**Kick-off: patrol robot for electrical substations**

Grid operators want substation yards inspected daily without sending people in. They will buy from our catalogue a four-wheeled inspection robot with a camera head that reads meters, takes thermal pictures, listens to equipment and recharges itself. We plan 100 a year. It is a premium product: uptime outweighs purchase price, but tooling must pay back at that number.

**Getting about**
- Drive straight through 650 mm gates, turn round in a 1,000 mm aisle, and pass under 1,100 mm with the head at any angle.
- At most 100 kg.
- At least 1 m/s on the level; climb 20° ramps and stay put there when stopped.
- Straddle objects 80 mm high.
- Daily turning must not plough up gravel.

**Seeing**
- Visible and thermal cameras, lamp and microphone.
- Look all round without unwinding, from 70° up to 60° down.
- Return to a stored view within 0.2°.
- Carry a further 0.5 kg sensor at the front of the head.
- The visible camera's window must be cleared of rain without a visit.

**Power**
- Five hours' running; recharged within six.
- The dock is fixed: two upright plates, 30 mm square, centres 34 mm apart and 366 mm above the ground, giving 29.2 V and 15 A.

**Safety and environment**
- Outdoors in sun and rain, IP55.
- A stop button cuts every drive. So does touching an obstacle ahead or behind, at no more than 100 N.
- Withstand 200 N sideways at the middle of the camera housing, and 250 N on a front corner.
- Sites broadcast satellite-positioning corrections over 2.4 GHz wireless.

**Our means**
We have machining, turning, sheet-metal, welding, printing, painting and assembly in house. Regular suppliers cover castings, forgings, plastics, rubber, extrusions, stampings, springs, gears, circuit boards and surface treatment.

The designer's answer:

**What the yard asks of the wheels**

I size the running gear at the 100 kg limit. A 20° ramp takes 981 × sin 20° = 336 N, and soft gravel about a tenth of the wheel load, 92 N more. With four driven wheels of 290 mm that is 428 × 0.145 / 4 = 15.5 N m each. There is no suspension, so on rough ground two wheels may carry everything, 490 N each. That is the load case for legs and steering.

Skid steering is the simplest way to turn on the spot. With a wheelbase of 470 and a track of 456 it needs about 0.72 × 0.8 × 245 × 0.145 = 20 N m per wheel, and all of it goes into dragging tyres through the gravel. Steering only the front pair spares the ground, but the robot then turns about its rear axle: its front corners sweep a radius of 640 mm, too much from the middle of the aisle. So all four wheels steer, through 90° each way. For a turn on the spot they stand at about 46° and roll.

Each steering axis stands over the middle of its tyre, so driving forces do not twist it. Turning a standing 78 mm tyre takes roughly 0.8 × 490 × 0.078 / √8 = 11 N m. A geared stepper and a 41:27 spur pair give 0.27 × 50 × 41/27 × 0.8 = 16 N m. The motor could sit on top of the spindle, but the wheel's leads need that place. They rise through the spindle's 15 mm bore, where they only twist. The motor therefore stands beside it. Two 32006 taper roller bearings carry the corner, and a pin in a groove ends the travel at 95°.

The wheel motor reaches inboard from the leg. An in-line servo 190 mm long would end at 228 − 56 − 190 = −18 mm, past the robot's middle and into its opposite neighbour. I take a flat outer-rotor gear motor, 76 across and 87 long: 22 N m rated, 75 rpm, with a 32 N m spring brake. A screw behind a plug frees the brake, so a dead robot can be pushed. The wheel runs on its own two 32005 taper roller bearings, which keep its load off the gearbox.

**One plate carries everything**

A welded tube frame would need machining at all four corners after welding. An 8 mm 6061 plate, laser-cut and then drilled and milled, gives four true seats and closes most of the bottom of the electronics space. The steering housings bolt on top, and a folded tub hangs below for the battery, the heaviest single item at 14.5 kg.

The pack holds 25.6 × 60 = 1,536 Wh, against 250 × 5 = 1,250 Wh needed. It is a drawer: its door closes the tub's rear end, and the pack unplugs itself as it slides out under the bumper.

The body is one vacuum-formed ABS shell, 3 mm thick, painted against the sun. Folded metal would screen the two positioning antennas, which I want under the roof. A moulding tool that large is hard to repay at 100 a year.

The shell must not carry the head. A 200 N push at 860 mm puts 200 × (860 − 552) = 62 N m into the deck. A sheet-metal tower on the plate takes it instead, through a turned seat. The deck only seals round that seat, so scatter in the shell's height does no harm.

**Holding a view**

A belt drive alone would let the head drop when a stop cuts its supply, unless it had a brake. Pan and tilt therefore each have the same drive: a stepper, a 3:1 belt and a single-start worm on a 60-tooth bronze wheel. The lead angle is atan(1/16) = 3.6°, which holds by friction. Backlash of 0.05 mm at 30 mm radius is 0.1°, and an absolute ring on each wheel's hub reads the axis itself.

If the whole head, an estimated 5.5 kg, sat 150 mm above the tilt axis, it and the added sensor would need about 9 N m near the end of tilt. The drive gives 0.21 × 3 × 60 × 0.4 = 15 N m greased, but only 9 with a dry worm.

The pan axis turns on two 6005 bearings only 13.75 mm apart. The side push loads the upper one with 200 × 264 / 13.75 = 3.8 kN, against a static rating of about 6.5 kN. A slip ring in the hollow spindle allows endless pan. The head's leads run through the tilt shaft.

**Touch and charge**

Both bumpers float on pegs against springs, and switches at each end open after 1 mm. They lie in series with the stop button in a two-channel safety relay. It cuts all drives and the brakes' supply, so the brakes fall without software.

For charging, a push rod moves two sprung copper contacts out 80 mm, to 20 mm beyond the rear bumper. They press with up to 33 N each, and the rod gives 100 N.

**Making a hundred a year**

- Most flat and folded parts are 5052 sheet, which welds and bends well.
- Steering housings, legs and worm frames are milled 6061. Spindles, axles, gears and worms are 42CrMo4.
- The ballast is sawn from C45 bar, 70 × 50.
- Rims, pedestal and camera housing are sand-cast A356 with draft, machined where they seat, seal or take screws.
- Drive covers, deck, lid, hood and pedestal covers are ASA mouldings, drawn in two-plate tools. Side holes are drilled in a jig, which saves slides.
- The cheeks and the charging port's bezel are printed in nylon.
- Motors, drivers, cameras, bearings, seals, worm wheels and tyres are bought.

**Building and servicing it**

Drivers, charging slide and steering units go onto the bare plate, then the tub with its ballast. Each leg's leads are threaded up its spindle before the leg is screwed on. Tray, tower and wheels follow, then shell and bumpers. The head is built apart and held by four radial screws, which can be reached from outside. Battery and side hatches come last. In service the battery door has four screws, and the hatches open onto the drivers.

**Check against the brief**

The changes called for below are not yet in the model that follows; all must be made before its release.

- Gate: met, about 550 mm wide with the wheels straight.
- Aisle: met as drawn; the bumper corners sweep 883 mm. Touch edges beyond the tyres will sweep 2 × √(267² + 380²) = 929 mm before their own depth is added, so the turn must be checked again.
- Headroom: met; the hood's corner reaches 690 + 296 = 986 mm at worst.
- Mass: not shown. 89.5 kg are budgeted, of which 5.5 are ballast; a sum of the pieces may come nearer 94, and touch edges and scanners, for which I allow 4 kg, take it to 98. That is too near 100 for an estimate: all pieces must be summed, and the first robot weighed.
- Speed: met, 1.14 m/s.
- Ramp: met with all wheels gripping, 15.5 of 22 N m; two alone would need 31, within the 40 N m peak. Holding takes 12 N m per wheel against a 32 N m brake.
- Straddling: met. The belly is at 190 mm, but the screw heads under the drive covers are at 95, and the touch edges will hang lower still.
- Gravel: to be tested.
- View: met, with both cameras, lamp and microphone in the head. Pan is endless; tilt reaches 78° up and down, and 68° down over the tail. Only the controller keeps the head off the deck, as tilt has no hard stop. Stops must be added between 60° and 68° down, and between 70° and 78° up.
- Stored view: to be tested; the mesh alone uses 0.1° of the 0.2°.
- Added sensor: partly missed. The tilt drive carries it with a greased worm, and without reserve with a dry one, and the network switch has a powered port for it, but the head has no mounting holes or lead for it yet. It needs tapped holes and a sealed lead. Their place has to be worked out, so that the sensor shades neither camera, clears the wiper and still lets the head look 60° down over the tail.
- Clear window: met. The blade reaches 75 + 31 = 106 mm from its axis, to the far edge of the visible camera's window; with 96 it would leave a crescent up to 10 mm wide there. It sweeps 60°, which takes it past the window and ends 3 mm short of the hood. The thermal window and the lamp's are not wiped.
- Running time: met on paper with a new pack, 6.1 h at 250 W. Aged to 80 %, it lasts 1,229 / 250 = 4.9 h, so it must be larger or be replaced sooner; the draw with scanners and ballast must be measured, as five hours allow 1,536 / 5 = 307 W. Recharge: met, 60 / 13 = 4.6 h with the robot on.
- Dock: spacing and height match; stopping within 8 mm sideways is to be tested.
- Positioning corrections: a 2.4 GHz radio with two whip antennas receives them; range is to be tested.
- IP55: to be tested.
- Sun: not shown; the closed body has no fan, so the heat that battery and electronics reach in it has to be worked out.
- Stop button: met; the relay cuts every drive.
- Touch: partly missed. A wall met squarely trips a switch at an estimated 75 N, to be tested. A slanting wall, or a post in front of a wheel, meets the tyre first, and anything lower than about 290 mm can pass under the bumper. At full speed 5 mm of travel cannot soften the blow, so the range sensors must slow the robot beforehand. At both ends, touch edges wired to the relay must span the full width beyond the tyres, down to just above 80 mm, leaving free the battery's way, the charging contacts' reach and the view of the two sensors that watch the ground, with the sweep under 1,000 mm. Safety scanners must take over the slowing, helped by those two sensors for low things, to a speed at which edges and bumpers give enough to keep any touch within 100 N.
- Head push: as to tipping, met on level ground, narrowly: 172 N m tips. Without ballast only 84 × 9.81 × 0.228 = 188 N m would resist, so a steel block of 2.75 kg is screwed into each side of the belly, which gives 89.5 × 9.81 × 0.228 = 200 N m. With 4 kg of touch edges and scanners it is 93.5 × 9.81 × 0.228 = 209 N m; the cross slope this allows must be worked out. With the head turned aside, the same push loads the tilt worm with 200 × 0.17 / 0.03 = 1.1 kN, and one at the hood's nose would load the pan worm with about 1.2 kN. On a single wheel tooth that is roughly 1,200 / (10 × 1 × 0.4) = 300 MPa, above the yield of cast phosphor bronze. Unless a sum shows that enough teeth share it, the wheels need coarser or wider teeth; then both are to be tested.
- Corner push: met; about 35 MPa in the bumper's wing beyond its rib, where 5052 softened by the weld yields at about 90.
- Tooling payback: not costed; the tools' prices must be set against 100 a year before any is ordered.

Other weak spots stay open. No range sensor looks sideways, so sideways moves must be short and slow; someone could still be pinned, so the scanners must cover both sides and stop such a move before it touches anyone. Steering has no brake; whether friction keeps the wheels' heading on a ramp after a stop has to be worked out. Steel gantries may shade the satellites; how far the inertial unit bridges such gaps must be tried on site. The flat wheel motor still needs a confirmed supplier.

design.py (build123d, millimetres) builds the pieces and their assembly, and ends with product, the parts list, where each made piece names the folder of its shop programs. Its other words: bodies: what moves as one, the first standing still; joins: how the copies of a body hold; joints: a tree, each at 0 in the pose drawn; stops: copies that meet at the end of a range; couples: gears, screws, belts and cables; followers: pushed along until they touch; rolls: how it runs on the floor; springs: their two ends; cables: drawn only; order: each copy with the way it comes from, and how far; show: about six seconds of the product at work; along: threaded on before the wire is fixed; bends: pressed aside as the other moves; yearly: how many are made in a year; spec: the ratings, loads, sizes and flows of such a product; drives: what moves each axis; tools: tool points with their payload. Part 1 of 5:

FILE: design.py
"""Four-wheel-steered substation inspection robot with a pan-tilt camera head. The front is -y."""
import functools
import math

from build123d import *


# ---- axes
STEER_X, STEER_Y, AXLE_Z = 228, 235, 145
TILT_Z = 690
OPTICS_Y, OPTICS_Z, FACE_LEAN = -153, 839, 12
SLIDE_Z, SLIDE_STROKE = 366, 80  # charging slide

# ---- fits and standard sizes
SLIP, TIGHT, LEAD_IN = 0.04, 0.01, 0.4  # off a spigot; on a bearing's journal (k6); chamfer
CUP_TIGHT, RING_TIGHT = 0.05, 0.01  # off a seat in aluminium: taper roller cups (R7), ball bearings (M7)
PIN_TIGHT = 0.02  # off the reamed seat of an m6 pin that could drop out
PITCH = {3: 0.5, 4: 0.7, 5: 0.8, 6: 1, 8: 1.25}
CLEAR = {3: 3.4, 4: 4.5, 5: 5.5, 6: 6.6, 8: 9}
CAP_HEAD = {3: (5.5, 2.5), 4: (7, 3), 5: (8.5, 4), 6: (10, 5), 8: (13, 6)}  # ISO 4762: head, key
BUTTON_HEAD = {3: (5.7, 2), 4: (7.6, 2.5), 5: (9.5, 3), 6: (10.5, 4), 8: (14, 5)}  # ISO 7380: head, key
COUNTERBORE, CLIP_PLAY, GLAND_D, GLAND_PITCH, GLAND_H = {4: 8, 5: 10, 6: 11, 8: 14}, 0.05, 25, 1.5, 17
GLAND_THREAD, GLAND_LEAD_D, GLAND_LEADS = 10, 4, [(-5.5, 0), (0, 0), (5.5, 0)]
WHEEL_LEADS = [(7, -3.7), (6, 4.2)]  # power and signal lead: diameter, place beside the middle of their way
CLINCH = {4: (7.9, 5.4), 5: (8.7, 6.4)}  # body, hole
SEAT_D, NUT_D, NUT_H, NUT_PITCH = 25, 38, 10.5, 1.5  # every keyed seat, and its self-locking GUK nut
KEY_W, KEY_H, KEY_SUNK, KEYWAY_TO = 8, 7, 4, 15.8  # DIN 6885
STEER_KEY_L, WHEEL_KEY_L = 22, 18
STEER_KEY_H, STEER_KEY_SUNK, STEER_KEYWAY_TO = 5, 3.1, 14.5  # DIN 6885-3, the low form for a hollow shaft
CUP_SHOULDER = 6  # between the cups of a taper roller pair; it leaves 3 free before each cage
SEAL_W, MOULD_DRAFT = 7, 1
SHUT_OFF = 5  # the lean of a moulding's open end, where cavity and core shut on each other
RUBBER_T, RUBBER_GAP, FOAM_T, FOAM_GAP = 1, 0.8, 1.5, 1  # gaskets, free and squeezed
BASE, TOP = (Align.CENTER, Align.CENTER, Align.MIN), (Align.CENTER, Align.CENTER, Align.MAX)
FLIP = Rot(180, 0, 0)


# ---- features that many pieces share; each works on the part that is being built
def sin(degrees):
    return math.sin(math.radians(degrees))


def cos(degrees):
    return math.cos(math.radians(degrees))


def tan(degrees):
    return math.tan(math.radians(degrees))


def circle_of(d, count, start=45):
    return [(d / 2 * cos(start + 360 * k / count), d / 2 * sin(start + 360 * k / count)) for k in range(count)]


def four(x, y):
    return [(sx * x, sy * y) for sx in (1, -1) for sy in (1, -1)]


def both_sides(half):
    """A whole outline from its +x half."""
    return [*half, *[(-x, y) for x, y in reversed(half)]]


def at(points, z=0, turn=Rot(0, 0, 0)):
    return [Pos(x, y, z) * turn for x, y in points]


def lift(z):
    return Pos(0, 0, z)


def each(frames, *places):
    return [frame * place for frame in frames for place in places]


def outline(corners, radius=0, plane=Plane.XY):
    with BuildSketch(plane, mode=Mode.PRIVATE) as sketch:
        turning = sum(a[0] * b[1] - b[0] * a[1] for a, b in zip(corners, [*corners[1:], corners[0]]))
        Polygon(*(corners if turning > 0 else corners[::-1]), align=None)
        if radius:
            fillet(sketch.vertices(), radius)
    return sketch.sketch


def oblong(x0, x1, y0, y1):
    return [(x0, y0), (x1, y0), (x1, y1), (x0, y1)]


def slab(corners, z0, z1, radius=0, plane=Plane.XY, mode=Mode.ADD):
    extrude(outline(corners, radius, plane.offset(z0)), amount=z1 - z0, dir=plane.z_dir, mode=mode)


def turned(*profile, mode=Mode.ADD):
    """Revolves (diameter, z) corners about z; a third number chamfers that corner."""
    points, corners = [Vector(p[0] / 2, p[1]) for p in profile], []
    for k, p in enumerate(points):
        ways = [(q - p).normalized() for q in (points[k - 1], points[(k + 1) % len(points)])]
        corners += [p + way * profile[k][2] for way in ways] if len(profile[k]) > 2 else [p]
    revolve(outline([(p.X, p.Y) for p in corners], plane=Plane.XZ), Axis.Z, mode=mode)


def rod(d, z0, z1, points=((0, 0),), mode=Mode.ADD):
    with Locations(*at(points, z0)):
        Cylinder(d / 2, z1 - z0, align=BASE, mode=mode)


def drill(places, d, depth):
    with Locations(*places):
        Cylinder(d / 2, depth, align=TOP, mode=Mode.SUBTRACT)


def flared(places, d, height, mode):
    """Moulded bosses and recesses, which widen upward from their places."""
    with Locations(*places):
        Cone(d / 2, d / 2 + height * tan(MOULD_DRAFT), height, align=BASE, mode=mode)


def tap_blind(places, m, depth):
    drill(places, m, depth)
    drill(places, round(m - PITCH[m] + 0.01, 1), depth + 2 * PITCH[m])


def countersink(places, m, depth):
    drill(places, CLEAR[m], depth)
    with Locations(*places):
        Cone(m / 2, 1.12 * m, 0.62 * m, align=TOP, mode=Mode.SUBTRACT)  # ISO 10642


def hexagon(af, z0, z1, mode=Mode.ADD):
    slab(circle_of(af / cos(30), 6, 0), z0, z1, mode=mode)


def key_seat(z, sunk=KEY_SUNK):
    """A key's place on a 25 mm seat, facing +x."""
    return Plane(origin=(SEAT_D / 2 - sunk, 0, z), x_dir=(0, 0, 1), z_dir=(1, 0, 0))


def obround(plane, length, width, height, mode=Mode.ADD):
    with BuildSketch(plane, mode=Mode.PRIVATE) as sketch:
        SlotOverall(length, width)
    extrude(sketch.sketch, amount=height, mode=mode)


def wall(plane, t, corners, holes=(), d=0):
    """A flat wall of a sheet-metal piece, with its holes."""
    slab(corners, 0, t, plane=plane)
    if holes:
        drill([plane.location * p for p in at(holes, t)], d, t)


def bend(plane, t, r, a, b, angle):
    """Bends the sheet along the edge a-b of a wall that lies to its left. Gives the next wall's plane: origin mid-edge, y away from the bend."""
    a, b = plane.from_local_coords(a), plane.from_local_coords(b)
    flat = Plane(origin=(a + b) / 2, x_dir=a - b, z_dir=plane.z_dir)
    lift = t + r if angle > 0 else -r
    edge = Face(Wire.make_polygon([a, b, b + plane.z_dir * t, a + plane.z_dir * t]))
    revolve(edge, Axis(flat.origin + flat.z_dir * lift, flat.x_dir * angle), abs(angle))
    return Plane(flat.location * Pos(0, 0, lift) * Rot(angle, 0, 0) * Pos(0, 0, -lift))


def gear_outline(module, teeth, backlash):
    """20 degree involute teeth, the first on +x."""
    pitch = module * teeth / 2
    base, tip, root = pitch * cos(20), pitch + module, pitch - 1.25 * module
    involute = lambda r: math.sqrt(max(r / base, 1) ** 2 - 1) - math.acos(min(base / r, 1))
    half = lambda r: math.degrees((math.pi * module / 2 - backlash) / (2 * pitch) + involute(pitch) - involute(r))
    radii = [max(base, root) + (tip - max(base, root)) * k / 4 for k in range(5)]
    edges = []
    for k in range(teeth):
        spot = lambda r, side, n=k: Vector(r, 0).rotate(Axis.Z, 360 * n / teeth + side * half(r))
        for side in (-1, 1):
            edges.append(Edge.make_spline([spot(r, side) for r in radii]))
            if base > root:
                edges.append(Edge.make_line(spot(root, side), spot(base, side)))
        edges += [Edge.make_three_point_arc(spot(tip, -1), spot(tip, 0), spot(tip, 1)), Edge.make_line(spot(root, 1), spot(root, -1, k + 1))]
    return Face(Wire(edges))


# ---- standard parts
@functools.cache
def make_cap_screw(m, length):
    head, key = CAP_HEAD[m]
    with BuildPart() as screw:
        turned((0, -length), (m, -length, 0.12 * m), (m, 0), (head, 0), (head, m, 0.08 * m), (0, m))
        hexagon(key, 0.45 * m, m, Mode.SUBTRACT)
    return screw.part


@functools.cache
def make_button_screw(m, length):
    head, key = BUTTON_HEAD[m]
    with BuildPart() as screw:
        turned((0, -length), (m, -length, 0.12 * m), (m, 0), (head, 0), (head, 0.08 * m), (0.9 * head, 0.22 * m), (0.68 * head, 0.42 * m), (0.8 * m, 0.55 * m), (0, 0.55 * m))
        hexagon(key, 0.22 * m, m, Mode.SUBTRACT)
    return screw.part


@functools.cache
def make_flat_screw(m, length):
    with BuildPart() as screw:
        turned((0, -length), (m, -length, 0.1 * m), (m, -0.62 * m), (2.24 * m, 0), (0, 0))
        hexagon(BUTTON_HEAD[m][1], -0.44 * m, 0, Mode.SUBTRACT)
    return screw.part


def make_low_screw():
    with BuildPart() as screw:
        turned((0, -10), (4, -10, 0.5), (4, 0), (8, 0), (8, 1.4, 0.2), (0, 1.4))
        hexagon(2, -0.6, 1.4, Mode.SUBTRACT)
    return screw.part


def make_set_screw():
    with BuildPart() as screw:
        turned((0, -SET_SCREW_L), (3, -SET_SCREW_L, 0.36), (3, 0), (0, 0))
        hexagon(1.5, -1.5, 0, Mode.SUBTRACT)
    return screw.part


def make_tapping_screw():
    with BuildPart() as screw:
        turned((0, -9.5), (0.6, -9.5), (2.9, -7.2), (2.9, 0), (5.5, 0), (5.5, 1.4), (3.6, 2.4), (0, 2.4))
    return screw.part


@functools.cache
def make_ring(bore, d, width):
    with BuildPart() as ring:
        turned((bore, 0), (d, 0), (d, width), (bore, width))
    return ring.part


def make_insert():
    with BuildPart() as insert:
        turned((4, -6), (9, -6), (9, -SHELL_WALL), (5, -SHELL_WALL), (5, 0), (4, 0))
    return insert.part


@functools.cache
def make_clinch_nut(m):
    body, shank = CLINCH[m]
    with BuildPart() as nut:
        turned((m, -0.9), (shank, -0.9), (shank, 0), (body, 0), (body, 2), (m, 2))
    return nut.part


@functools.cache
def make_nut(m, af, height):
    with BuildPart() as nut:
        hexagon(af, 0, height)
        rod(m, 0, height, mode=Mode.SUBTRACT)
    return nut.part


@functools.cache
def make_bearing_nut():
    with BuildPart() as nut:
        turned((SEAT_D, 0), (32, 0), (NUT_D, 2), (NUT_D, 7), (33, 7), (33, NUT_H, 1), (SEAT_D, NUT_H))
        with PolarLocations(NUT_D / 2, 4):
            Box(4, 5, NUT_H, align=BASE, mode=Mode.SUBTRACT)
    return nut.part


@functools.cache
def make_key(length, height=KEY_H):
    with BuildPart() as key:
        obround(Plane.XY, length, KEY_W, height)
    return key.part


@functools.cache
def make_circlip(bore, d, t):
    with BuildPart() as clip:
        turned((bore, 0), (d, 0), (d, t), (bore, t))
        slab(oblong(0, d, -bore / 10, bore / 10), 0, t, mode=Mode.SUBTRACT)
    return clip.part


@functools.cache
def make_cup(bore, d, width, cup):
    """A taper roller bearing's outer ring, its back on z = 0."""
    with BuildPart() as ring:
        turned((d - 11, 0), (d, 0, 0.5), (d, cup), (d - 3.5, cup))
    return ring.part


@functools.cache
def make_cone(bore, d, width, cup):
    """Its inner ring with rollers and cage."""
    with BuildPart() as ring:
        turned((bore, 0), (d - 11.1, 0), (d - 3.6, cup), (d - 5, cup + 1), (bore + 12, cup + 1), (bore + 12, width), (bore, width, 1))
    return ring.part


@functools.cache
def make_inner_ring(bore, d, width):
    with BuildPart() as ring:
        turned((bore, 0, 0.4), (bore + 0.32 * (d - bore), 0), (bore + 0.32 * (d - bore), width), (bore, width, 0.4))
    return ring.part


@functools.cache
def make_outer_ring(bore, d, width):
    """A sealed ball bearing's outer ring with balls and seals."""
    lip, land = bore + 0.32 * (d - bore) + 0.1, d - 0.3 * (d - bore)
    with BuildPart() as ring:
        turned((lip, 0.3), (land, 0.3), (land, 0), (d, 0, 0.3), (d, width), (land, width), (land, width - 0.3), (lip, width - 0.3))
    return ring.part


@functools.cache
def make_seal(shaft, d):
    """DIN 3760, the air side on z = 0."""
    with BuildPart() as seal:
        turned((shaft + 3, 0), (d, 0, 0.5), (d, SEAL_W, 0.5), (d - 3, SEAL_W), (d - 3, 2), (shaft + 4.5, 2), (shaft + 4.5, 6.5), (shaft + 3, 6.5), (shaft, 5), (shaft, 4.5), (shaft + 3, 2))
    return seal.part


@functools.cache
def make_gland():
    """It parts lengthwise, so the leads go in with their plugs on."""
    with BuildPart() as gland:
        turned((0, 0), (19, 0), (19, -GLAND_THREAD, 1.5), (GLAND_D, -GLAND_THREAD), (GLAND_D, 0), (29, 0), (29, GLAND_H, 3), (0, GLAND_H))
        hexagon(30, 0, 6)
        rod(GLAND_LEAD_D, 0, GLAND_H, GLAND_LEADS, Mode.SUBTRACT)
    return gland.part


# ---- shell
SHELL_Z, SHELL_WALL, SHELL_DRAFT = 319, 3, 2
SIDE_X, TAIL_Y, TAIL_Z = 214, 346, 538
ROOF_Z, ROOF_RISE = 519, 0.125  # the roof's height at y = 0, and its slope
NOSE_Y, NOSE_LEAN, NOSE_R = -324, 21, 520
HULL_EDGE_R, POD_EDGE_R, SKIRT_EDGE_R, CREASE_R = 12, 14, 9, 4
HULL_PLAN = [(180, -326), (SIDE_X, -200), (SIDE_X, 168), (96, TAIL_Y), (0, TAIL_Y)]
HULL_FACETS = [((208, -104, 482), (208, 102, 508), (160, 143, 537)),  # shoulder
               ((206, 168, 512), (90, 342, 512), (85, 300, TAIL_Z)),  # tail shoulder
               ((0, -266, 470), (100, -266, 470), (0, -236, 490))]  # brow
POD_PLAN = [(100, 140), (200, 140), (259, 190), (259, 256), (236, 279), (172, 279), (100, 240), (100, 140)]
POD_Z, POD_TOP = 387, 517
POD_FACETS = [((256, 190, 443), (256, 255, 443), (230, 255, 486)),  # outer bevel
              ((230, 190, 486), (230, 255, 486), (150, 255, 519)),  # crown
              ((235, 277, 447), (175, 276, 479), (152, 246, 517)),  # end bevel
              ((152, 255, 520), (124, 255, 486), (124, 190, 486)),  # inner bevel
              ((205, 150, 462), (256, 190, 452), (160, 205, 518))]  # flank
SKIRT_PLAN = [(100, 138), (202, 138), (270, 187), (270, 261), (243, 290), (100, 290), (100, 138)]
SKIRT_Z, SKIRT_LEAN = 372, 38
ROOF_HOLE, ROOF_HOLE_R = oblong(-120, 120, -125, 125), 20  # under the deck
HATCH_T, HATCH_FOAM_T, HATCH_GAP = 1.5, 3, 2
HATCH_SEAL, HATCH_SEAL_W = (113, 20, 140), 6  # half length, lower and upper edge
HATCH_RIB, HATCH_RIB_UP = (188, 15, 2), (34, 112)  # angles bonded inside: length, legs, wall
HATCH_OUTLINE = [(-139, 1), (139, 1), (139, 162), (104, 185), (-102, 159), (-139, 114)]  # y, and height above the rim
HATCH_SCREWS_TOP, HATCH_SCREWS_LOW = [(90, 168), (-90, 146)], [(124, 47), (-124, 47)]
SHELL_SCREWS = [(y, 25) for y, _ in HATCH_SCREWS_LOW]  # behind the hatches
TRIM_DISC_D = 125  # the openings in the walls end in its curve
HATCH_HOLE, HATCH_HOLE_X, HATCH_HOLE_UP = (106, 100), 250, 80
SONARS = [(65, 449), (-65, 449), (97, 393), (-97, 393)]  # x, z
SONAR_HOLE = 22
BUTTON_X, BUTTON_Y, BUTTON_HOLE = 36, 260, 22.5  # IEC 60947-5-1 22 mm panel holes
GUARD_X, GUARD_Y, GUARD_H, GUARD_DEEP, GUARD_T = 88, 285, 53, 46, 2
GUARD_SCREWS = [(x, GUARD_Y + 18) for x in (-55, 55)]
GUARD_HOLES = [(x, GUARD_H - 6) for x in (-70, -40, 40, 70)] + [(x, up) for x in (-70, 70) for up in (25, 35)]
SLIDE_PORT_Y, SLIDE_PORT_H, COAX_HOLES, COAX_HOLE_D = 383, 35, [(-92, 252), (92, 252)], 8
BUTTON_PLATE = (75, 22, 2)  # half length, half width, thickness; it backs the stop button


def facet(a, b, c):
    """The plane through three corners that run anticlockwise, seen from outside."""
    return Plane(origin=a, z_dir=(Vector(b) - Vector(a)).cross(Vector(c) - Vector(a)))


def leaning(plan, z, lean):
    """The planes that stand on an anticlockwise plan at height z and lean inward."""
    planes = []
    for a, b in zip(plan, plan[1:]):
        out = Vector(b[1] - a[1], a[0] - b[0], 0).normalized()
        planes.append(Plane(origin=(*a, z), z_dir=out + Vector(0, 0, tan(lean))))
    return planes


ROOF = Plane(origin=(0, 0, ROOF_Z), x_dir=(1, 0, 0), z_dir=(0, -ROOF_RISE, 1))
NOSE = Pos(0, NOSE_Y, SHELL_Z) * Rot(-NOSE_LEAN, 0, 0) * Pos(0, NOSE_R, 0)  # the axis of the nose's curve
TAIL = Plane(origin=(0, TAIL_Y, SHELL_Z), x_dir=(-1, 0, 0), z_dir=(0, 1, tan(SHELL_DRAFT)))
MAIN_SWITCH, RESET_BUTTON, CHARGING_SOCKET = each([TAIL.location], *at([(-50, 105), (50, 105), (0, 95)]))
TAIL_SONARS, DOCK_SENSOR = each([TAIL.location], *at([(-60, 160), (60, 160)])), TAIL.location * Pos(0, 135)
BEZEL = TAIL.location * Pos(0, SLIDE_Z - SHELL_Z)
BEZEL_SCREWS = each([BEZEL], *at([(-57, 0), (57, 0)]))
GNSS_ANTENNA = (48, 12)  # under the roof, which lets the signals through
GNSS_ANTENNAS = each([ROOF.location * Pos(0, -205), Pos(0, 198, TAIL_Z)], Pos(0, 0, -SHELL_WALL) * FLIP)
SIDES = [Plane(origin=(s * SIDE_X, 0, SHELL_Z), x_dir=(0, s, 0), z_dir=(s, 0, tan(SHELL_DRAFT))) for s in (1, -1)]


def faceted(planes, top, radius, inset, nose=False):
    """A block cut by planes, with every edge rounded; inset gives the inside of its wall."""
    with BuildPart() as block:
        with Locations((0, 0, top - radius)):
            Box(700, 800, top - SHELL_Z + 30, align=(Align.CENTER, Align.CENTER, Align.MAX))
        for plane in planes:
            split(bisect_by=plane.offset(-radius), keep=Keep.BOTTOM)
        if nose:
            with Locations(NOSE):
                Cylinder(NOSE_R - radius, 1200, mode=Mode.INTERSECT)
        offset(amount=radius - inset, kind=Kind.ARC)
    return block.part


@functools.cache
def shell_body(inset):
    half = leaning(HULL_PLAN, SHELL_Z, SHELL_DRAFT) + [facet(*f) for f in HULL_FACETS]
    other = [Plane(origin=(-p.origin.X, p.origin.Y, p.origin.Z), z_dir=(-p.z_dir.X, p.z_dir.Y, p.z_dir.Z)) for p in half if abs(p.z_dir.X) > 0.01]
    hull = faceted(half + other + [ROOF], TAIL_Z, HULL_EDGE_R, inset, nose=True)
    pod = faceted(leaning(POD_PLAN, POD_Z, SHELL_DRAFT) + [facet(*f) for f in POD_FACETS], POD_TOP + 20, POD_EDGE_R, inset)
    skirt = faceted(leaning(SKIRT_PLAN, SKIRT_Z, SHELL_DRAFT) + leaning(SKIRT_PLAN, SKIRT_Z, SKIRT_LEAN), SKIRT_Z + 30, SKIRT_EDGE_R, inset)
    corners = [corner for one in (pod, skirt) for end in (one, one.mirror(Plane.XZ)) for corner in (end, end.mirror(Plane.YZ))]
    body = hull.fuse(*corners)
    beside = {}
    for face in body.faces():
        for edge in face.edges().filter_by(lambda e: e.length > 0.001):
            beside.setdefault(edge, []).append(face.normal_at(edge @ 0.5))
    return body.fillet(CREASE_R + inset, [edge for edge, normals in beside.items() if normals[0].get_angle(normals[-1]) > 1])


def sonar_place(x, z):
    """A sensor's seat on the nose, z outward."""
    turn = math.asin(x / NOSE_R)
    lean = math.radians(NOSE_LEAN)
    up = (z - SHELL_Z + NOSE_R * (1 - math.cos(turn)) * math.sin(lean)) / math.cos(lean)
    return NOSE * Rot(0, 0, math.degrees(turn)) * Pos(0, -NOSE_R, up) * Rot(90, 0, 0)


def hatch_places(points):
    return [side.location * Pos(s * y, up) for s, side in zip((1, -1), SIDES) for y, up in points]


def make_shell():
    outside, inside = shell_body(0), shell_body(SHELL_WALL)
    with BuildPart() as shell:
        add(outside, clean=False)
        split(bisect_by=Plane.XY.offset(SHELL_Z))
        add(inside, clean=False, mode=Mode.SUBTRACT)
        with BuildPart(mode=Mode.SUBTRACT):
            slab(ROOF_HOLE, SHELL_Z, TAIL_Z + 1, ROOF_HOLE_R)
            for place, run, high in SHELL_OPENINGS:
                with BuildSketch(Plane(place)):
                    if run:
                        SlotCenterToCenter(run, TRIM_DISC_D)
                    else:
                        Circle(TRIM_DISC_D / 2)
                extrude(amount=high / 2, both=True)
            for places, d in SHELL_HOLES:
                with Locations(*places):
                    Cylinder(d / 2, 4 * SHELL_WALL)
    return shell.part


SHELL_OPENINGS = [(Pos(0, SLIDE_PORT_Y, SLIDE_Z), 0, SLIDE_PORT_H),
                  *[(Rot(0, 0, turn) * Pos(0, HATCH_HOLE_X, SHELL_Z + HATCH_HOLE_UP), *HATCH_HOLE) for turn in (90, -90)]]  # the disc's middle with y outward, its run, the height
SONAR_SEATS = [sonar_place(*p) for p in SONARS] + TAIL_SONARS
INSERT_SEATS = hatch_places(HATCH_SCREWS_TOP) + at(GUARD_SCREWS, TAIL_Z) + BEZEL_SCREWS
PANEL_SEATS = at([(-BUTTON_X, BUTTON_Y), (BUTTON_X, BUTTON_Y)], TAIL_Z) + [MAIN_SWITCH, RESET_BUTTON, CHARGING_SOCKET]
SHELL_HOLES = [(SONAR_SEATS + [DOCK_SENSOR], SONAR_HOLE), (hatch_places(HATCH_SCREWS_LOW), CLEAR[5]), (hatch_places(SHELL_SCREWS), CLEAR[4]),
               (INSERT_SEATS, 5), (PANEL_SEATS, BUTTON_HOLE), (at(COAX_HOLES, TAIL_Z), COAX_HOLE_D)]


def make_hatch():
    with BuildPart() as hatch:
        slab(HATCH_OUTLINE, 0, HATCH_T, 4)
        drill(at(HATCH_SCREWS_TOP + HATCH_SCREWS_LOW, HATCH_T), CLEAR[4], HATCH_T)
    return hatch.part


def make_hatch_gasket():
    (half, low, high), w = HATCH_SEAL, HATCH_SEAL_W
    with BuildPart() as gasket:
        slab(oblong(-half, half, low, high), 0, HATCH_FOAM_T, 2 * w)
        slab(oblong(w - half, half - w, low + w, high - w), 0, HATCH_FOAM_T, w, mode=Mode.SUBTRACT)
    return gasket.part


def angle_bar(long, leg, t):
    with BuildPart() as bar:
        slab([(0, 0), (leg, 0), (leg, t), (t, t), (t, leg), (0, leg)], -long / 2, long / 2, plane=Plane.YZ)
    return bar.part


def make_hatch_rib():
    return angle_bar(*HATCH_RIB)


def make_sonar():
    with BuildPart() as sonar:
        turned((0, -22), (SONAR_HOLE - 0.2, -22, 1), (SONAR_HOLE - 0.2, 0), (29, 0), (28, 2), (25, 3.5), (17, 3.5), (16.5, 1.5), (15, 1.5), (15, 3), (0, 3))
    return sonar.part


# ---- deck, with the light band round its front and sides
DECK_Z, DECK_WALL, DECK_GASKET_T, DECK_LAND = 552, 3, 1, 2.5
DECK_FOOT, DECK_FOOT_R = (150, -176, 155), 52  # half width, front, rear
DECK_TOP, DECK_TOP_R = (125, -113, 134), 36
DECK_STEP, BAND_TOP = [(-200, 499), (-160, 505), (-130, 515), (140, 541.5), (180, 546.5)], [(140, 546), (-200, 529)]  # y, z
BAND_T, BAND_GLUE = 1.7, 0.05
BAND_MIDDLE = Plane(origin=(0, 0, 533.5), x_dir=(1, 0, 0), z_dir=(0, -0.074, 1))
BAND_END = [(98, 103), (160, 170)]  # cut square to the wall
HEAD_SEAT_D, COLLAR_BORE, COLLAR_WALL, COLLAR_Z, DECK_LIP = 104, 114, 2.5, 543, 1.5  # the collar seals round the head seat at any height
COLLAR_FOAM_W, COLLAR_FOAM_T = 7.5, 8
DECK_FRONT_EDGE = ROOF.offset(DECK_GASKET_T).from_local_coords((0, DECK_FOOT[1])) + (0, 0, DECK_LAND)
DECK_FRONT_UP = Vector(0, DECK_TOP[1], DECK_Z) - DECK_FRONT_EDGE
DECK_FRONT = Plane(origin=DECK_FRONT_EDGE + DECK_FRONT_UP * 0.35, x_dir=(1, 0, 0), z_dir=Vector(1, 0, 0).cross(DECK_FRONT_UP))
DECK_INSET = 6.5  # the wall, measured level
LEDS, LED_PITCH, LIGHT_PORT_D = 57, 12.5, 6.5  # a port for each LED, along the front and both sides; the band scatters their light
STRIP_T, STRIP_EDGES, STRIP_END = 3.5, (-6.5, 0.5), 108  # measured level; from the band's middle; y
STRIP_DEEP = (DECK_INSET + STRIP_T) * ROOF.y_dir.dot(-DECK_FRONT.z_dir)


def deck_plan(size, radius, inset, plane):
    half, front, rear = size
    return outline(oblong(inset - half, half - inset, front + inset, rear - inset), radius - inset, plane)


def deck_body(inset):
    upper, foot = inset * ROOF.y_dir.dot(DECK_FRONT.z_dir) / DECK_FRONT.z_dir.Y, ROOF.offset(DECK_GASKET_T)
    with BuildPart(mode=Mode.PRIVATE) as body:
        loft([*[deck_plan(DECK_FOOT, DECK_FOOT_R, inset, Plane(Pos(0, 0, z) * foot.location)) for z in (0, DECK_LAND)], deck_plan(DECK_TOP, DECK_TOP_R, upper, Plane.XY.offset(DECK_Z))], ruled=True)
    return body.part


@functools.cache
def deck_room():
    """The hollow under the deck, its corners rounded"""
    body = deck_body(DECK_INSET)
    with BuildPart(mode=Mode.PRIVATE) as room:
        add(body)
        split(bisect_by=Plane.XY.offset(DECK_Z - DECK_WALL), keep=Keep.BOTTOM)
        fillet(room.faces().sort_by(Axis.Z)[-1].edges(), DECK_WALL)
        fillet(room.edges().group_by(ROOF.location.z_axis, tol_digits=1)[2], DECK_WALL / 2)  # above the land
    return room.part


@functools.cache
def deck_moulding():
    room = deck_room()
    with BuildPart() as deck:
        add(deck_body(0))
        with BuildPart(mode=Mode.SUBTRACT):  # the step on which the band stands
            slab([*DECK_STEP, (DECK_STEP[-1][0], DECK_Z + 1), (DECK_STEP[0][0], DECK_Z + 1)], -200, 200, plane=Plane.YZ)
            add(deck_body(BAND_T + BAND_GLUE), mode=Mode.SUBTRACT)
        add(room, mode=Mode.SUBTRACT)
        outside, under, top = COLLAR_BORE + 2 * COLLAR_WALL, DECK_Z - DECK_WALL, DECK_Z + DECK_LIP
        turned((0, COLLAR_Z), (outside - 0.3, COLLAR_Z), (outside, under), (outside, DECK_Z), (outside - 1, top), (0, top))
        fillet(deck.edges().filter_by(GeomType.CIRCLE).sort_by_distance((outside / 2, 0, under))[0], DECK_WALL / 2)
        flared([lift(COLLAR_Z)], COLLAR_BORE, top - COLLAR_Z, Mode.SUBTRACT)
    return deck.part


@functools.cache
def light_ports():
    """Evenly along the band's middle, from the nose both ways; z is outward."""
    body = deck_body(0)
    line = (body & Face.make_rect(600, 600, BAND_MIDDLE)).faces()[0].outer_wire()
    nose = line.param_at_point(line.edges().sort_by(Axis.Y)[0] @ 0.5)
    spots = [line @ ((nose + (k - LEDS // 2) * LED_PITCH / line.length) % 1) for k in range(LEDS)]
    return [Plane(origin=p, z_dir=body.faces().sort_by_distance(p)[0].normal_at(p)).location for p in spots]


def make_deck():
    moulding, ports = deck_moulding(), light_ports()
    with BuildPart() as deck:
        add(moulding)
        drill(ports, LIGHT_PORT_D, 8)
    return deck.part


def make_light_band():
    with BuildPart() as band:
        slab([*[(y, z + BAND_GLUE) for y, z in DECK_STEP[:-1]], *BAND_TOP], -200, 200, plane=Plane.YZ)
        add(deck_body(0), mode=Mode.INTERSECT)
        add(deck_body(BAND_T), mode=Mode.SUBTRACT)
        slab(both_sides(BAND_END), SHELL_Z, DECK_Z, mode=Mode.SUBTRACT)
    return band.part


def make_deck_gasket():
    with BuildPart() as gasket:
        extrude(deck_plan(DECK_FOOT, DECK_FOOT_R, 0.3, Plane.XY), amount=DECK_GASKET_T)
        extrude(deck_plan(DECK_FOOT, DECK_FOOT_R, 11, Plane.XY), amount=DECK_GASKET_T, mode=Mode.SUBTRACT)
    return gasket.part


def make_light_strip():
    """As it is stuck round the inside of the deck's wall."""
    outside, inside = deck_room(), deck_body(DECK_INSET + STRIP_T)
    with BuildPart() as strip:
        slab(oblong(-200, 200, -200, STRIP_END), *STRIP_EDGES, plane=BAND_MIDDLE)
        add(outside, mode=Mode.INTERSECT)
        add(inside, mode=Mode.SUBTRACT)
    return strip.part


# ---- button guard, stop button, status lamp and antennas
GUARD_FRONT = Plane(origin=(0, GUARD_Y, TAIL_Z), x_dir=(-1, 0, 0), z_dir=(0, 1, 0))
WING_Y, WING_UP, WING_H, WING_FOOT, WING_L, WING_BEND, WING_SCREWS = 289, 29, 42, 26, 49, 65, [(-10, -18), (10, -18)]
ANTENNA_OUT, ANTENNA_UP, ANTENNA_L, ANTENNA_LEAN = 41, 10, 80, 8
WINGS = [Plane(origin=(s * GUARD_X, WING_Y, TAIL_Z + WING_UP), x_dir=(0, 0, s), z_dir=(s, 0, 0)).location for s in (-1, 1)]  # z outward, y forward
WING_BACK = lift(2 * GUARD_T) * Rot(WING_BEND, 0, 0) * lift(-GUARD_T)
ANTENNAS = [wing * WING_BACK * Pos(s * ANTENNA_UP, ANTENNA_OUT) * Rot(0, 0, s * (ANTENNA_LEAN / 2 - 90)) for s, wing in zip((-1, 1), WINGS)]


def make_button_guard():
    t, half = GUARD_T, GUARD_X - 2 * GUARD_T
    front, low = GUARD_FRONT, 2 * t
    with BuildPart() as guard:
        wall(front, t, oblong(-half, half, low, GUARD_H), GUARD_HOLES, 3)
        wall(bend(front, t, t, (-70, low), (70, low), 90), t, oblong(-70, 70, 0, 24))
        high = (GUARD_H - low) / 2
        for a, b in (((half, low), (half, GUARD_H)), ((-half, GUARD_H), (-half, low))):
            wall(bend(front, t, t, a, b, 90), t, both_sides([(high, 0), (high, GUARD_DEEP - 12), (high - 8, GUARD_DEEP - 4)]))
        drill(at(GUARD_SCREWS, TAIL_Z + t), CLEAR[4], t)
        drill(each(WINGS, *at(WING_SCREWS)), CLINCH[4][1], t)
    return guard.part


def make_antenna_bracket():
    """Either hole takes the antenna, so one piece serves both sides."""
    t, half = GUARD_T, WING_H / 2
    with BuildPart() as bracket:
        wall(Plane.XY, t, oblong(-half, half, -WING_FOOT, 0), WING_SCREWS, CLEAR[4])
        wall(bend(Plane.XY, t, t, (half, 0), (-half, 0), WING_BEND), t, both_sides([(half, 0), (half, WING_L - 2), (half - 2, WING_L)]), [(s * ANTENNA_UP, ANTENNA_OUT) for s in (1, -1)], CLEAR[6])
    return bracket.part


def make_antenna():
    with BuildPart() as antenna:
        turned((0, -8), (6, -8), (6, 0), (13, 0), (13, 16, 2), (0, 16))
        with Locations(Pos(0, 0, 9) * Rot(ANTENNA_LEAN - 90, 0, 0)):
            Cone(3.5, 2.5, 25, align=BASE)
            Cylinder(1, ANTENNA_L, align=BASE)
            with Locations((0, 0, ANTENNA_L)):
                Cylinder(2, 10, align=TOP)
    return antenna.part


def make_button_body():
    """The collar and M22 barrel of the stop button, and of the lamp."""
    with BuildPart() as body:
        turned((0, -13), (22, -13), (22, RUBBER_GAP), (29.5, RUBBER_GAP), (29.5, 11, 1), (0, 11))
    return body.part


def make_button_plate():
    x, y, t = BUTTON_PLATE
    with BuildPart() as plate:
        slab(oblong(-x, x, -y, y), 0, t, 6)
        rod(BUTTON_HOLE + 0.5, 0, t, [(-BUTTON_X, 0), (BUTTON_X, 0)], Mode.SUBTRACT)
    return plate.part


def make_main_switch():
    with BuildPart() as switch:
        turned((0, -34), (19, -34), (19, -13), (22, -13), (22, RUBBER_GAP), (26, RUBBER_GAP), (26, 3, 1), (17, 3), (17, 2.5), (0, 2.5))
    return switch.part


def make_charging_socket():
    """With its cap on."""
    with BuildPart() as inlet:
        turned((0, -34), (19, -34), (19, -13), (22, -13), (22, RUBBER_GAP), (28, RUBBER_GAP), (28, 4), (25, 4), (25, 5), (28, 5), (28, 16, 2), (0, 16))
    return inlet.part


def make_button_head():
    with BuildPart() as head:
        rod(40, 20, 39)
        fillet(head.edges().group_by(Axis.Z)[-1], 12)
        rod(18, 11, 20)
    return head.part


def make_lamp_dome():
    with BuildPart() as dome:
        rod(44, 11, 40)
        fillet(dome.edges().group_by(Axis.Z)[-1], 17)
    return dome.part


def make_contact_block():
    with BuildPart() as block:
        slab(oblong(-15, 15, -15, 15), -19, -13, 2)
        with Locations((-5, 0, -19), (5, 0, -19)):
            Box(9.7, 38, 28, align=TOP)
    return block.part


# ---- wheel and its drive; z runs outward along the axle from the tyre's middle, y is up
TYRE_D, TYRE_W, TYRE_SHOULDER, SIPES = 290, 78, 15, 90
TYRE_BORE = 219  # stretched over the rim's seat
RIM_D, RIM_SEAT_D, RIM_W, RIM_LIP = 236, 224, 76, 4
SPOKE_BACK, SPOKE_FRONT, SPOKE_PAIRS, RIM_HUB_D = 22, 36, 6, 94
SPOKE_ROWS = [(32, 13.5, 16), (58, 15, 16), (84, 14.5, 15), (112, 9.5, 15)]  # radius, offset from the pair's middle, width
RIM_SCREWS, RIM_SCREW_Z, RIM_PILOT_D = circle_of(70, 4, 35), 30, 30
HUB_BEARING = (25, 47, 15, 11.5)  # 32005
HUB_BORE = HUB_BEARING[1] - CUP_TIGHT
HUB_NUT_Z, HUB_SEAL_Z, SEAL_LAND_D, HUB_WAIST_D = -41, -3, 30, 41
HUB_WAIST_Z = HUB_NUT_Z + HUB_BEARING[2]
HUB_SHOULDER_Z = HUB_WAIST_Z + CUP_SHOULDER + HUB_BEARING[2]
CARRIER_D, CARRIER_FLANGE_Z, CARRIER_SCREWS = 68, -36, circle_of(78, 4, 20)
AXLE_FLATS = circle_of(64 / cos(45), 4, 35)  # four flats on the flange let a driver past to the carrier's screws
LEG_IN, LEG_OUT, LEG_W = -66, -48, 90
DRIVE_Z, DRIVE_D, DRIVE_PILOT_D, DRIVE_SHAFT_D, DRIVE_SCREWS = -56, 60, 40, 14, circle_of(52, 4)  # 60 mm planetary flange
DRIVE_KEY_W, DRIVE_KEYWAY_TO = 5, 9.3  # DIN 6885
COVER_D, COVER_END, COVER_WALL, COVER_SCREW_UP, COVER_SCREW_Z = 84, -148, 2.5, (4, 62), -58
COVER_RIM_Z, COVER_SCREW_OUT = COVER_SCREW_Z + 6, COVER_WALL + 0.33
COVER_HOOD = [(0, -58), (166, -58), (165, -82), (140, -98), (46, -120), (0, -120)]  # y, z; the leads rise in it
COVER_DRAIN, COVER_DRAIN_D = Pos(0, -COVER_D / 2 - 1, -74) * Rot(90, 0, 0), 4
ARM_Z, ARM_TOP, ARM_END_R, ARM_REBATE = 296, 315, 32, 2
COVER_CORNER_R, LEG_CHAMFER = COVER_WALL / 2, 1  # the cover's inside corners, and the leg's edge that lies in one
COVER_MOUTH = Plane(origin=(0, ARM_TOP - AXLE_Z - 3, LEG_IN - COVER_WALL), z_dir=(0, 1, -tan(SHUT_OFF)))  # its open upper end
LEG_TOP = ARM_Z + ARM_REBATE - AXLE_Z
ARM_SCREWS, ARM_SCREW_Z = [((LEG_IN + LEG_OUT) / 2, y) for y in (-34, -17, 17, 34)], 306.5
LEG_TOP_SCREWS, LEG_POCKETS, DRIVE_RECESS_D = [Pos(y, LEG_TOP, z) * Rot(-90, 0, 0) for z, y in ARM_SCREWS], [(-17, 86), (17, 86)], DRIVE_D + 1
AXLE_END, AXLE_FLANGE_Z, AXLE_HOLLOW_D = HUB_NUT_Z - NUT_H - 0.5, SPOKE_BACK - 10, 20
AXLE_SOCKET_Z = AXLE_END + 32
ON_AXLE = Plane(origin=(0, 0, AXLE_Z), x_dir=(0, 1, 0), z_dir=(1, 0, 0)).location
LEAD_RISE_Z = -88  # where the leads leave the motor
RELEASE_AT, RELEASE_HOLE = (0, -21.5), 12  # a screw behind a plug frees the brake, so that a dead robot can be pushed


def leg_edges(out):
    return [Pos(s * (LEG_W / 2 + out), up, COVER_SCREW_Z) * Rot(0, s * 90, 0) for s in (1, -1) for up in COVER_SCREW_UP] + [Pos(0, -LEG_W / 2 - out, COVER_SCREW_Z) * Rot(90, 0, 0)]


def make_tyre():
    r, half, seat = TYRE_D / 2, TYRE_W / 2, RIM_W / 2 - RIM_LIP
    with BuildPart() as tyre:
        turned((TYRE_BORE, -seat, 1), (RIM_D + 0.4, -seat), (RIM_D + 0.4, -half, 1), (TYRE_D, -half), (TYRE_D, half), (RIM_D + 0.4, half, 1), (RIM_D + 0.4, seat), (TYRE_BORE, seat, 1))
        fillet(tyre.edges().filter_by(GeomType.CIRCLE).group_by(SortBy.RADIUS)[-1], TYRE_SHOULDER)
        for z in (-14, 0, 14):
            turned((TYRE_D - 6, z - 1.2), (TYRE_D + 2, z - 1.2), (TYRE_D + 2, z + 1.2), (TYRE_D - 6, z + 1.2), mode=Mode.SUBTRACT)
        with Locations(*[Rot(0, 0, 360 * (k + s / 4) / SIPES) * Pos(r, 0, s * 26) * Rot(s * 12, -s * 14, 0) for k in range(SIPES) for s in (1, -1)]):
            Box(11, 2, 34, mode=Mode.SUBTRACT)
    return tyre.part


def rim_spokes():
    with BuildPart(mode=Mode.PRIVATE) as star:
        for k in range(SPOKE_PAIRS):
            for side in (1, -1):
                sections = []
                for radius, off, width in SPOKE_ROWS:
                    with BuildSketch(Plane.YZ.rotated((0, 0, 360 * k / SPOKE_PAIRS)).offset(radius), mode=Mode.PRIVATE) as section:
                        with Locations((side * off, SPOKE_BACK)):
                            Trapezoid(width, SPOKE_FRONT - SPOKE_BACK - 0.5, 78, align=(Align.CENTER, Align.MIN))
                        fillet(section.vertices().group_by(Axis.Y)[-1], 3.5)
                    sections.append(section.sketch)
                loft(sections)
        turned((0, SPOKE_BACK), (RIM_HUB_D, SPOKE_BACK), (RIM_HUB_D - 8, SPOKE_FRONT), (0, SPOKE_FRONT))
        rod(RIM_SEAT_D - 1, 0, RIM_W, mode=Mode.INTERSECT)
    return star.part


RIM_INSIDE = [(227, RIM_W / 2), (226.6, 36.8), (222, 36), (202, 27), (200, SPOKE_BACK), (208, SPOKE_BACK), (213, -RIM_W / 2)]  # as cast


def make_rim():
    half, spokes = RIM_W / 2, rim_spokes()
    with BuildPart() as rim:
        turned((RIM_D, -half, 1), (RIM_D, RIM_LIP - half), (RIM_SEAT_D, RIM_LIP - half), (RIM_SEAT_D, half - RIM_LIP), (RIM_D, half - RIM_LIP), (RIM_D, half, 1), *RIM_INSIDE)
        add(spokes)
        rod(RIM_PILOT_D, SPOKE_BACK, SPOKE_BACK + 4, mode=Mode.SUBTRACT)
        drill(at(RIM_SCREWS, SPOKE_FRONT), CLEAR[6], SPOKE_FRONT - SPOKE_BACK)
        drill(at(RIM_SCREWS, SPOKE_FRONT), COUNTERBORE[6], SPOKE_FRONT - RIM_SCREW_Z)
    return rim.part


def axle_turning():
    end, flange = AXLE_END, AXLE_FLANGE_Z
    with BuildPart() as axle:
        turned((DRIVE_SHAFT_D, end, LEAD_IN), (SEAT_D + TIGHT, end, 1), (SEAT_D + TIGHT, HUB_SHOULDER_Z), (SEAL_LAND_D, HUB_SHOULDER_Z, LEAD_IN), (SEAL_LAND_D, flange, 3), (84, flange, 1), (84, SPOKE_BACK, 1),
               (RIM_PILOT_D - SLIP, SPOKE_BACK), (RIM_PILOT_D - SLIP, SPOKE_BACK + 3, LEAD_IN), (AXLE_HOLLOW_D, SPOKE_BACK + 3), (AXLE_HOLLOW_D, AXLE_SOCKET_Z), (DRIVE_SHAFT_D, AXLE_SOCKET_Z))
    return axle.part


def make_axle():
    turning = axle_turning()
    with BuildPart() as axle:
        add(turning)
        slab(oblong(0, DRIVE_KEYWAY_TO, -DRIVE_KEY_W / 2, DRIVE_KEY_W / 2), AXLE_END, AXLE_SOCKET_Z, mode=Mode.SUBTRACT)
        slab(AXLE_FLATS, AXLE_END, SPOKE_FRONT, mode=Mode.INTERSECT)
        drill(at(RIM_SCREWS, SPOKE_BACK), 6, 10)
    return axle.part


def make_hub_carrier():
    bore, pilot, end = HUB_BORE, CARRIER_D - SLIP, HUB_SEAL_Z + SEAL_W + 1
    with BuildPart() as carrier:
        turned((62, LEG_OUT - 1.8), (pilot, LEG_OUT - 1.8, LEAD_IN), (pilot, LEG_OUT), (LEG_W - 1, LEG_OUT, 0.5), (LEG_W - 1, CARRIER_FLANGE_Z, 0.5), (CARRIER_D, CARRIER_FLANGE_Z), (CARRIER_D, end, 3),
               (bore, end, 0.8), (bore, HUB_WAIST_Z + CUP_SHOULDER), (HUB_WAIST_D, HUB_WAIST_Z + CUP_SHOULDER), (HUB_WAIST_D, HUB_WAIST_Z), (bore, HUB_WAIST_Z), (bore, HUB_NUT_Z, LEAD_IN), (62, HUB_NUT_Z))
        drill(at(CARRIER_SCREWS, CARRIER_FLANGE_Z), CLEAR[5], CARRIER_FLANGE_Z - LEG_OUT)
    return carrier.part


def make_leg():
    with BuildPart() as leg:
        slab(oblong(-LEG_W / 2, LEG_W / 2, 0, LEG_TOP), LEG_IN, LEG_OUT)
        rod(LEG_W, LEG_IN, LEG_OUT)
        chamfer(leg.edges().group_by(Axis.Z)[0], LEG_CHAMFER)
        rod(DRIVE_RECESS_D, LEG_IN, DRIVE_Z, mode=Mode.SUBTRACT)
        rod(DRIVE_PILOT_D, LEG_IN, LEG_OUT, mode=Mode.SUBTRACT)
        rod(CARRIER_D, LEG_OUT - 2, LEG_OUT, mode=Mode.SUBTRACT)
        for x, y in LEG_POCKETS:
            slab(oblong(x - 14, x + 14, y - 40, y + 40), LEG_IN, DRIVE_Z, 8, mode=Mode.SUBTRACT)
        drill(at(DRIVE_SCREWS, LEG_OUT), CLEAR[5], LEG_OUT - LEG_IN)
        drill(at(CARRIER_SCREWS, LEG_OUT), 5, LEG_OUT - LEG_IN)
        tap_blind(LEG_TOP_SCREWS, 8, 15)
        tap_blind(leg_edges(0), 4, 9)
    return leg.part


def make_drive_case():
    """A flat robot actuator, from the flange's face inward: output stage; outer-rotor motor, whose stator holds the first stage (76 x 62 together); thin brake; encoder."""
    with BuildPart() as case:
        turned((15, 3), (DRIVE_PILOT_D - SLIP, 3, LEAD_IN), (DRIVE_PILOT_D - SLIP, 0), (DRIVE_D, 0, 0.5), (DRIVE_D, -24), (76, -24, 1), (76, -62, 2), (58, -62), (58, -80, 1), (34, -80), (34, -87, 1), (0, -87), (0, -12), (15, -12))
        drill(at(DRIVE_SCREWS), 5, 10)
        slab(oblong(-14, 14, 30, 48), LEAD_RISE_Z - DRIVE_Z - 6, LEAD_RISE_Z - DRIVE_Z + 6, 1)  # two keyed sockets
        rod(6, -86, -80, [RELEASE_AT])
    return case.part


def make_drive_shaft():
    with BuildPart() as shaft:
        turned((0, -11.9), (14.9, -11.9), (14.9, 3.4), (DRIVE_SHAFT_D - 0.02, 3.4), (DRIVE_SHAFT_D - 0.02, 34, 0.5), (0, 34))
        obround(Plane(origin=(4, 0, 20), x_dir=(0, 0, 1), z_dir=(1, 0, 0)), 22, DRIVE_KEY_W - 0.02, DRIVE_KEY_W)
    return shaft.part


def drive_cover_body(inset):
    half, back, end = LEG_W / 2 + COVER_WALL + 0.1 - inset, LEG_IN - COVER_WALL + inset, COVER_END + inset
    with BuildPart(mode=Mode.PRIVATE) as body:
        turned((0, end), (COVER_D - 1.5 - 2 * inset, end), (COVER_D + 1.5 - 2 * inset, LEG_IN + 1), (0, LEG_IN + 1))
        can = fillet(body.edges().sort_by(Axis.Z)[0], 8 - inset)
        with BuildPart() as hood:
            with BuildSketch(Plane.YZ):
                add(outline(COVER_HOOD, 6))
                if inset:
                    offset(amount=-inset)
            extrude(amount=40, both=True)
            for s in (1, -1):
                split(bisect_by=Plane(origin=(s * (32 - inset), 0, LEG_IN), z_dir=(-s, 0, tan(MOULD_DRAFT))))
            fillet(hood.edges().filter_by(Axis.X, reverse=True), COVER_CORNER_R + COVER_WALL - inset)
        bulge = fillet(new_edges(can, hood.part, combined=body.part).filter_by(lambda e: e.center().Z < back - 1), COVER_WALL)
        with BuildPart() as tray:
            with BuildSketch(Plane.XY.offset(back)):
                Circle(half)
                Rectangle(2 * half, ARM_TOP - AXLE_Z + 2 * COVER_WALL, align=(Align.CENTER, Align.MIN))
            extrude(amount=COVER_RIM_Z - back, taper=-MOULD_DRAFT)
            fillet(tray.edges().group_by(Axis.Z)[0].sort_by(Axis.Y)[:-1], COVER_CORNER_R if inset else COVER_WALL)
            split(bisect_by=COVER_MOUTH, keep=Keep.BOTTOM)
        fillet(new_edges(bulge, tray.part, combined=body.part), COVER_CORNER_R)
    return body.part


@functools.cache
def drive_cover_moulding():
    return drive_cover_body(0) - drive_cover_body(COVER_WALL)

def make_drive_cover():
    moulding = drive_cover_moulding()
    with BuildPart() as cover:
        add(moulding)
        drill([COVER_DRAIN], COVER_DRAIN_D, 6)
        drill(at([RELEASE_AT], COVER_END, FLIP), RELEASE_HOLE, COVER_WALL)
        drill(leg_edges(COVER_SCREW_OUT + 1), CLEAR[4], 5)
    return cover.part


def make_release_plug():
    with BuildPart() as stopper:
        turned((0, -COVER_WALL), (RELEASE_HOLE + 0.3, -COVER_WALL, 0.4), (RELEASE_HOLE + 0.3, 0), (RELEASE_HOLE + 3, 0), (RELEASE_HOLE + 3, 0.8, 0.5), (0, 0.8))
    return stopper.part


# ---- steering; the motor stands inboard of the spindle, along x
PLATE_Z, PLATE_T = 318, 8
PLATE_TOP = PLATE_Z + PLATE_T
STEER_BEARING = (30, 55, 17, 13)  # 32006
STEER_BORE, STEER_SPIGOT_D, STEER_WAIST_D = STEER_BEARING[1] - CUP_TIGHT, 60, 48.5
SPINDLE_Z, SPINDLE_FLANGE_D, SPINDLE_FLANGE_T, SPINDLE_SCREWS, SPINDLE_SCREW_Z = 308, 54, 8, circle_of(43, 7, 180)[1:], 301.5
STEER_LAND_D, STEER_SHOULDER_Z = 35, 326
# The wheel's leads run in a channel under the leg arm and up the hollow spindle; a plug seals and grips them, and they twist over the 300 mm above it
SPINDLE_BORE, SPINDLE_MOUTH_D, SPINDLE_STUB, LEAD_PLUG, LEAD_PLUG_Z = 15, 32, (20, 17), (20, 10), 338
CHANNEL_W, CHANNEL_TOP, LEAD_GUARD_T, LEAD_GUARD_SCREWS = 16, 305.5, 1, [(-41, -14), (-41, 14)]
CHANNEL_STEPS = [(LEG_IN - CHANNEL_W / 2, CHANNEL_TOP), (1 - SPINDLE_FLANGE_D / 2, SPINDLE_Z + 0.5)]  # inboard end, and height
STEER_WAIST_Z = STEER_SHOULDER_Z + STEER_BEARING[2]
GEAR_Z, GEAR_W, GEAR_L, GEAR_HUB_D, PINION_HUB_D = STEER_WAIST_Z + CUP_SHOULDER + STEER_BEARING[2], 12, 24, 38, 26
GEAR_MODULE, GEAR_TEETH, PINION_TEETH, BACKLASH = 1.5, 41, 27, 0.08
GEAR_CHAMFER, PINION_CHAMFER = 3, 1.5  # the gear's keeps its teeth off the shell's skirt
GEAR_CENTRES = GEAR_MODULE * (GEAR_TEETH + PINION_TEETH) / 2
PINION_BORE, PINION_KEY_W, PINION_KEY_L, PINION_KEYWAY_TO = 14, 5, 22, 9.3  # DIN 6885
PINION_Z, STEER_KEY_Z = GEAR_Z + GEAR_W - GEAR_L, GEAR_Z + STEER_KEY_L / 2
STEER_RANGE, STOP_R, STOP_PIN, STOP_PIN_Z, STOP_GROOVE = 95, 40, (8, 16), CHANNEL_TOP, (9, 4)  # a pin on the leg arm runs in a groove under the base plate
STOP_ARC = STEER_RANGE - math.degrees((STOP_GROOVE[0] - STOP_PIN[0]) / 2 / STOP_R)
STEER_SKEW, BARREL_D, HOUSING_END, HOUSING_HALF = 20, 68, 88, 46
MOTOR_PLATE_Z, MOTOR_PLATE_T = GEAR_Z + GEAR_W + 1, 5
STEER_MOTOR_Z = MOTOR_PLATE_Z + MOTOR_PLATE_T
HOUSING_SCREWS, HOUSING_DOWELS = [(x, y) for x in (48, 78) for y in (-35, 35)], [(63, -35), (63, 35)]
MOTOR_PLATE_SCREWS = [(x, y) for x in (48, 78) for y in (-38, 38)]
NEMA23_SCREWS, NEMA23_PILOT = four(47.14 / 2, 47.14 / 2), 38.1  # NEMA 23
ENCODER_SCREWS, ENCODER_D, DOWEL_D, DOWEL_SLIP_D = [(0, -25), (0, 25)], 42, 6, 6.02
BARREL_TOP, PINION_FLOOR_Z, SPINDLE_TOP = GEAR_Z - 2, PLATE_TOP + 16, GEAR_Z + GEAR_L + NUT_H + 1
MAGNET_UP = SPINDLE_TOP + 1 - STEER_MOTOR_Z


def tangent_to(radius, point):
    """Where a line from a point at +x, +y touches a circle about the origin, on its +y side."""
    turn = math.degrees(math.atan2(point[1], point[0]) + math.acos(radius / math.hypot(*point)))
    return radius * cos(turn), radius * sin(turn)


def teardrop(radius, knee, end, z0, z1, corner, plane=Plane.XY):
    """A plate with a round end about the origin, which widens to the knee and runs on to x = end."""
    (tx, ty), (kx, ky) = tangent_to(radius, knee), knee
    with BuildSketch(plane.offset(z0), mode=Mode.PRIVATE) as plan:
        with BuildLine():
            Polyline((tx, -ty), (kx, -ky), (end, -ky), (end, ky), (kx, ky), (tx, ty))
            ThreePointArc((tx, ty), (-radius, 0), (tx, -ty))
        make_face()
        if corner:
            fillet(plan.vertices().filter_by(lambda v: v.X > kx - 1), corner)
    extrude(plan.sketch, amount=z1 - z0, dir=plane.z_dir)


def lead_channel(end):
    """The channel's plan, from the steering axis inboard to x = end."""
    return outline(oblong(end, CHANNEL_W / 2, -CHANNEL_W / 2, CHANNEL_W / 2), 5.5)


def make_leg_arm():
    with BuildPart() as arm:
        teardrop(ARM_END_R, (-LEG_OUT - 6, LEG_W / 2), -LEG_IN, ARM_Z, ARM_TOP, 3, Plane.XY.rotated((0, 0, 180)))
        slab(oblong(LEG_IN, LEG_OUT, -LEG_W, LEG_W), ARM_Z, ARM_Z + ARM_REBATE, mode=Mode.SUBTRACT)
        rod(SPINDLE_FLANGE_D, SPINDLE_Z, ARM_TOP, mode=Mode.SUBTRACT)
        rod(CLEAR[5], ARM_Z, ARM_TOP, SPINDLE_SCREWS, Mode.SUBTRACT)
        rod(COUNTERBORE[5], ARM_Z, SPINDLE_SCREW_Z, SPINDLE_SCREWS, Mode.SUBTRACT)
        rod(CLEAR[8], ARM_Z, ARM_TOP, ARM_SCREWS, Mode.SUBTRACT)
        rod(COUNTERBORE[8], ARM_SCREW_Z, ARM_TOP, ARM_SCREWS, Mode.SUBTRACT)
        rod(STOP_PIN[0] - PIN_TIGHT, ARM_Z, ARM_TOP, [(-STOP_R, 0)], Mode.SUBTRACT)
        for end, top in CHANNEL_STEPS:
            extrude(lift(ARM_Z) * lead_channel(end), amount=top - ARM_Z, mode=Mode.SUBTRACT)
        tap_blind(at(LEAD_GUARD_SCREWS, ARM_Z, FLIP), 3, 9)
    return arm.part


def make_lead_guard():
    """It closes the channel toward the tyre."""
    with BuildPart() as guard:
        half = [(LEG_OUT + 0.5, 19), (-35, 19), (-27, 10), (11, 10)]
        slab([*half, *[(x, -y) for x, y in reversed(half)]], 0, LEAD_GUARD_T, 2)
        rod(CLEAR[3], 0, LEAD_GUARD_T, LEAD_GUARD_SCREWS, Mode.SUBTRACT)
    return guard.part


def make_steer_spindle():
    flange, journal, seat, top, stub, end = SPINDLE_Z + SPINDLE_FLANGE_T, STEER_BEARING[0] + TIGHT, SEAT_D - 0.02, SPINDLE_TOP, SPINDLE_STUB[0] - SLIP, SPINDLE_TOP + SPINDLE_STUB[1]
    with BuildPart() as spindle:
        turned((LEAD_PLUG[0], SPINDLE_Z, (SPINDLE_MOUTH_D - LEAD_PLUG[0]) / 2), (SPINDLE_FLANGE_D - SLIP, SPINDLE_Z, 0.5), (SPINDLE_FLANGE_D - SLIP, flange, 0.5), (STEER_LAND_D, flange), (STEER_LAND_D, STEER_SHOULDER_Z, LEAD_IN),
               (journal, STEER_SHOULDER_Z), (journal, GEAR_Z - 1, 0.5), (seat, GEAR_Z - 1), (seat, top, 1), (stub, top), (stub, end, 0.5), (SPINDLE_BORE, end, 1), (SPINDLE_BORE, LEAD_PLUG_Z), (LEAD_PLUG[0], LEAD_PLUG_Z))
        obround(key_seat(STEER_KEY_Z, STEER_KEY_SUNK), STEER_KEY_L, KEY_W, KEY_H, Mode.SUBTRACT)
        drill(at(SPINDLE_SCREWS, flange), 5, SPINDLE_FLANGE_T)
    return spindle.part


def make_lead_plug():
    d, long = LEAD_PLUG
    with BuildPart() as stopper:
        turned((0, -long), (d + 1.5, -long), (d + 1.5, 0, 1), (0, 0))
        for lead, y in WHEEL_LEADS:
            rod(lead, -long, 0, [(0, y)], Mode.SUBTRACT)
    return stopper.part
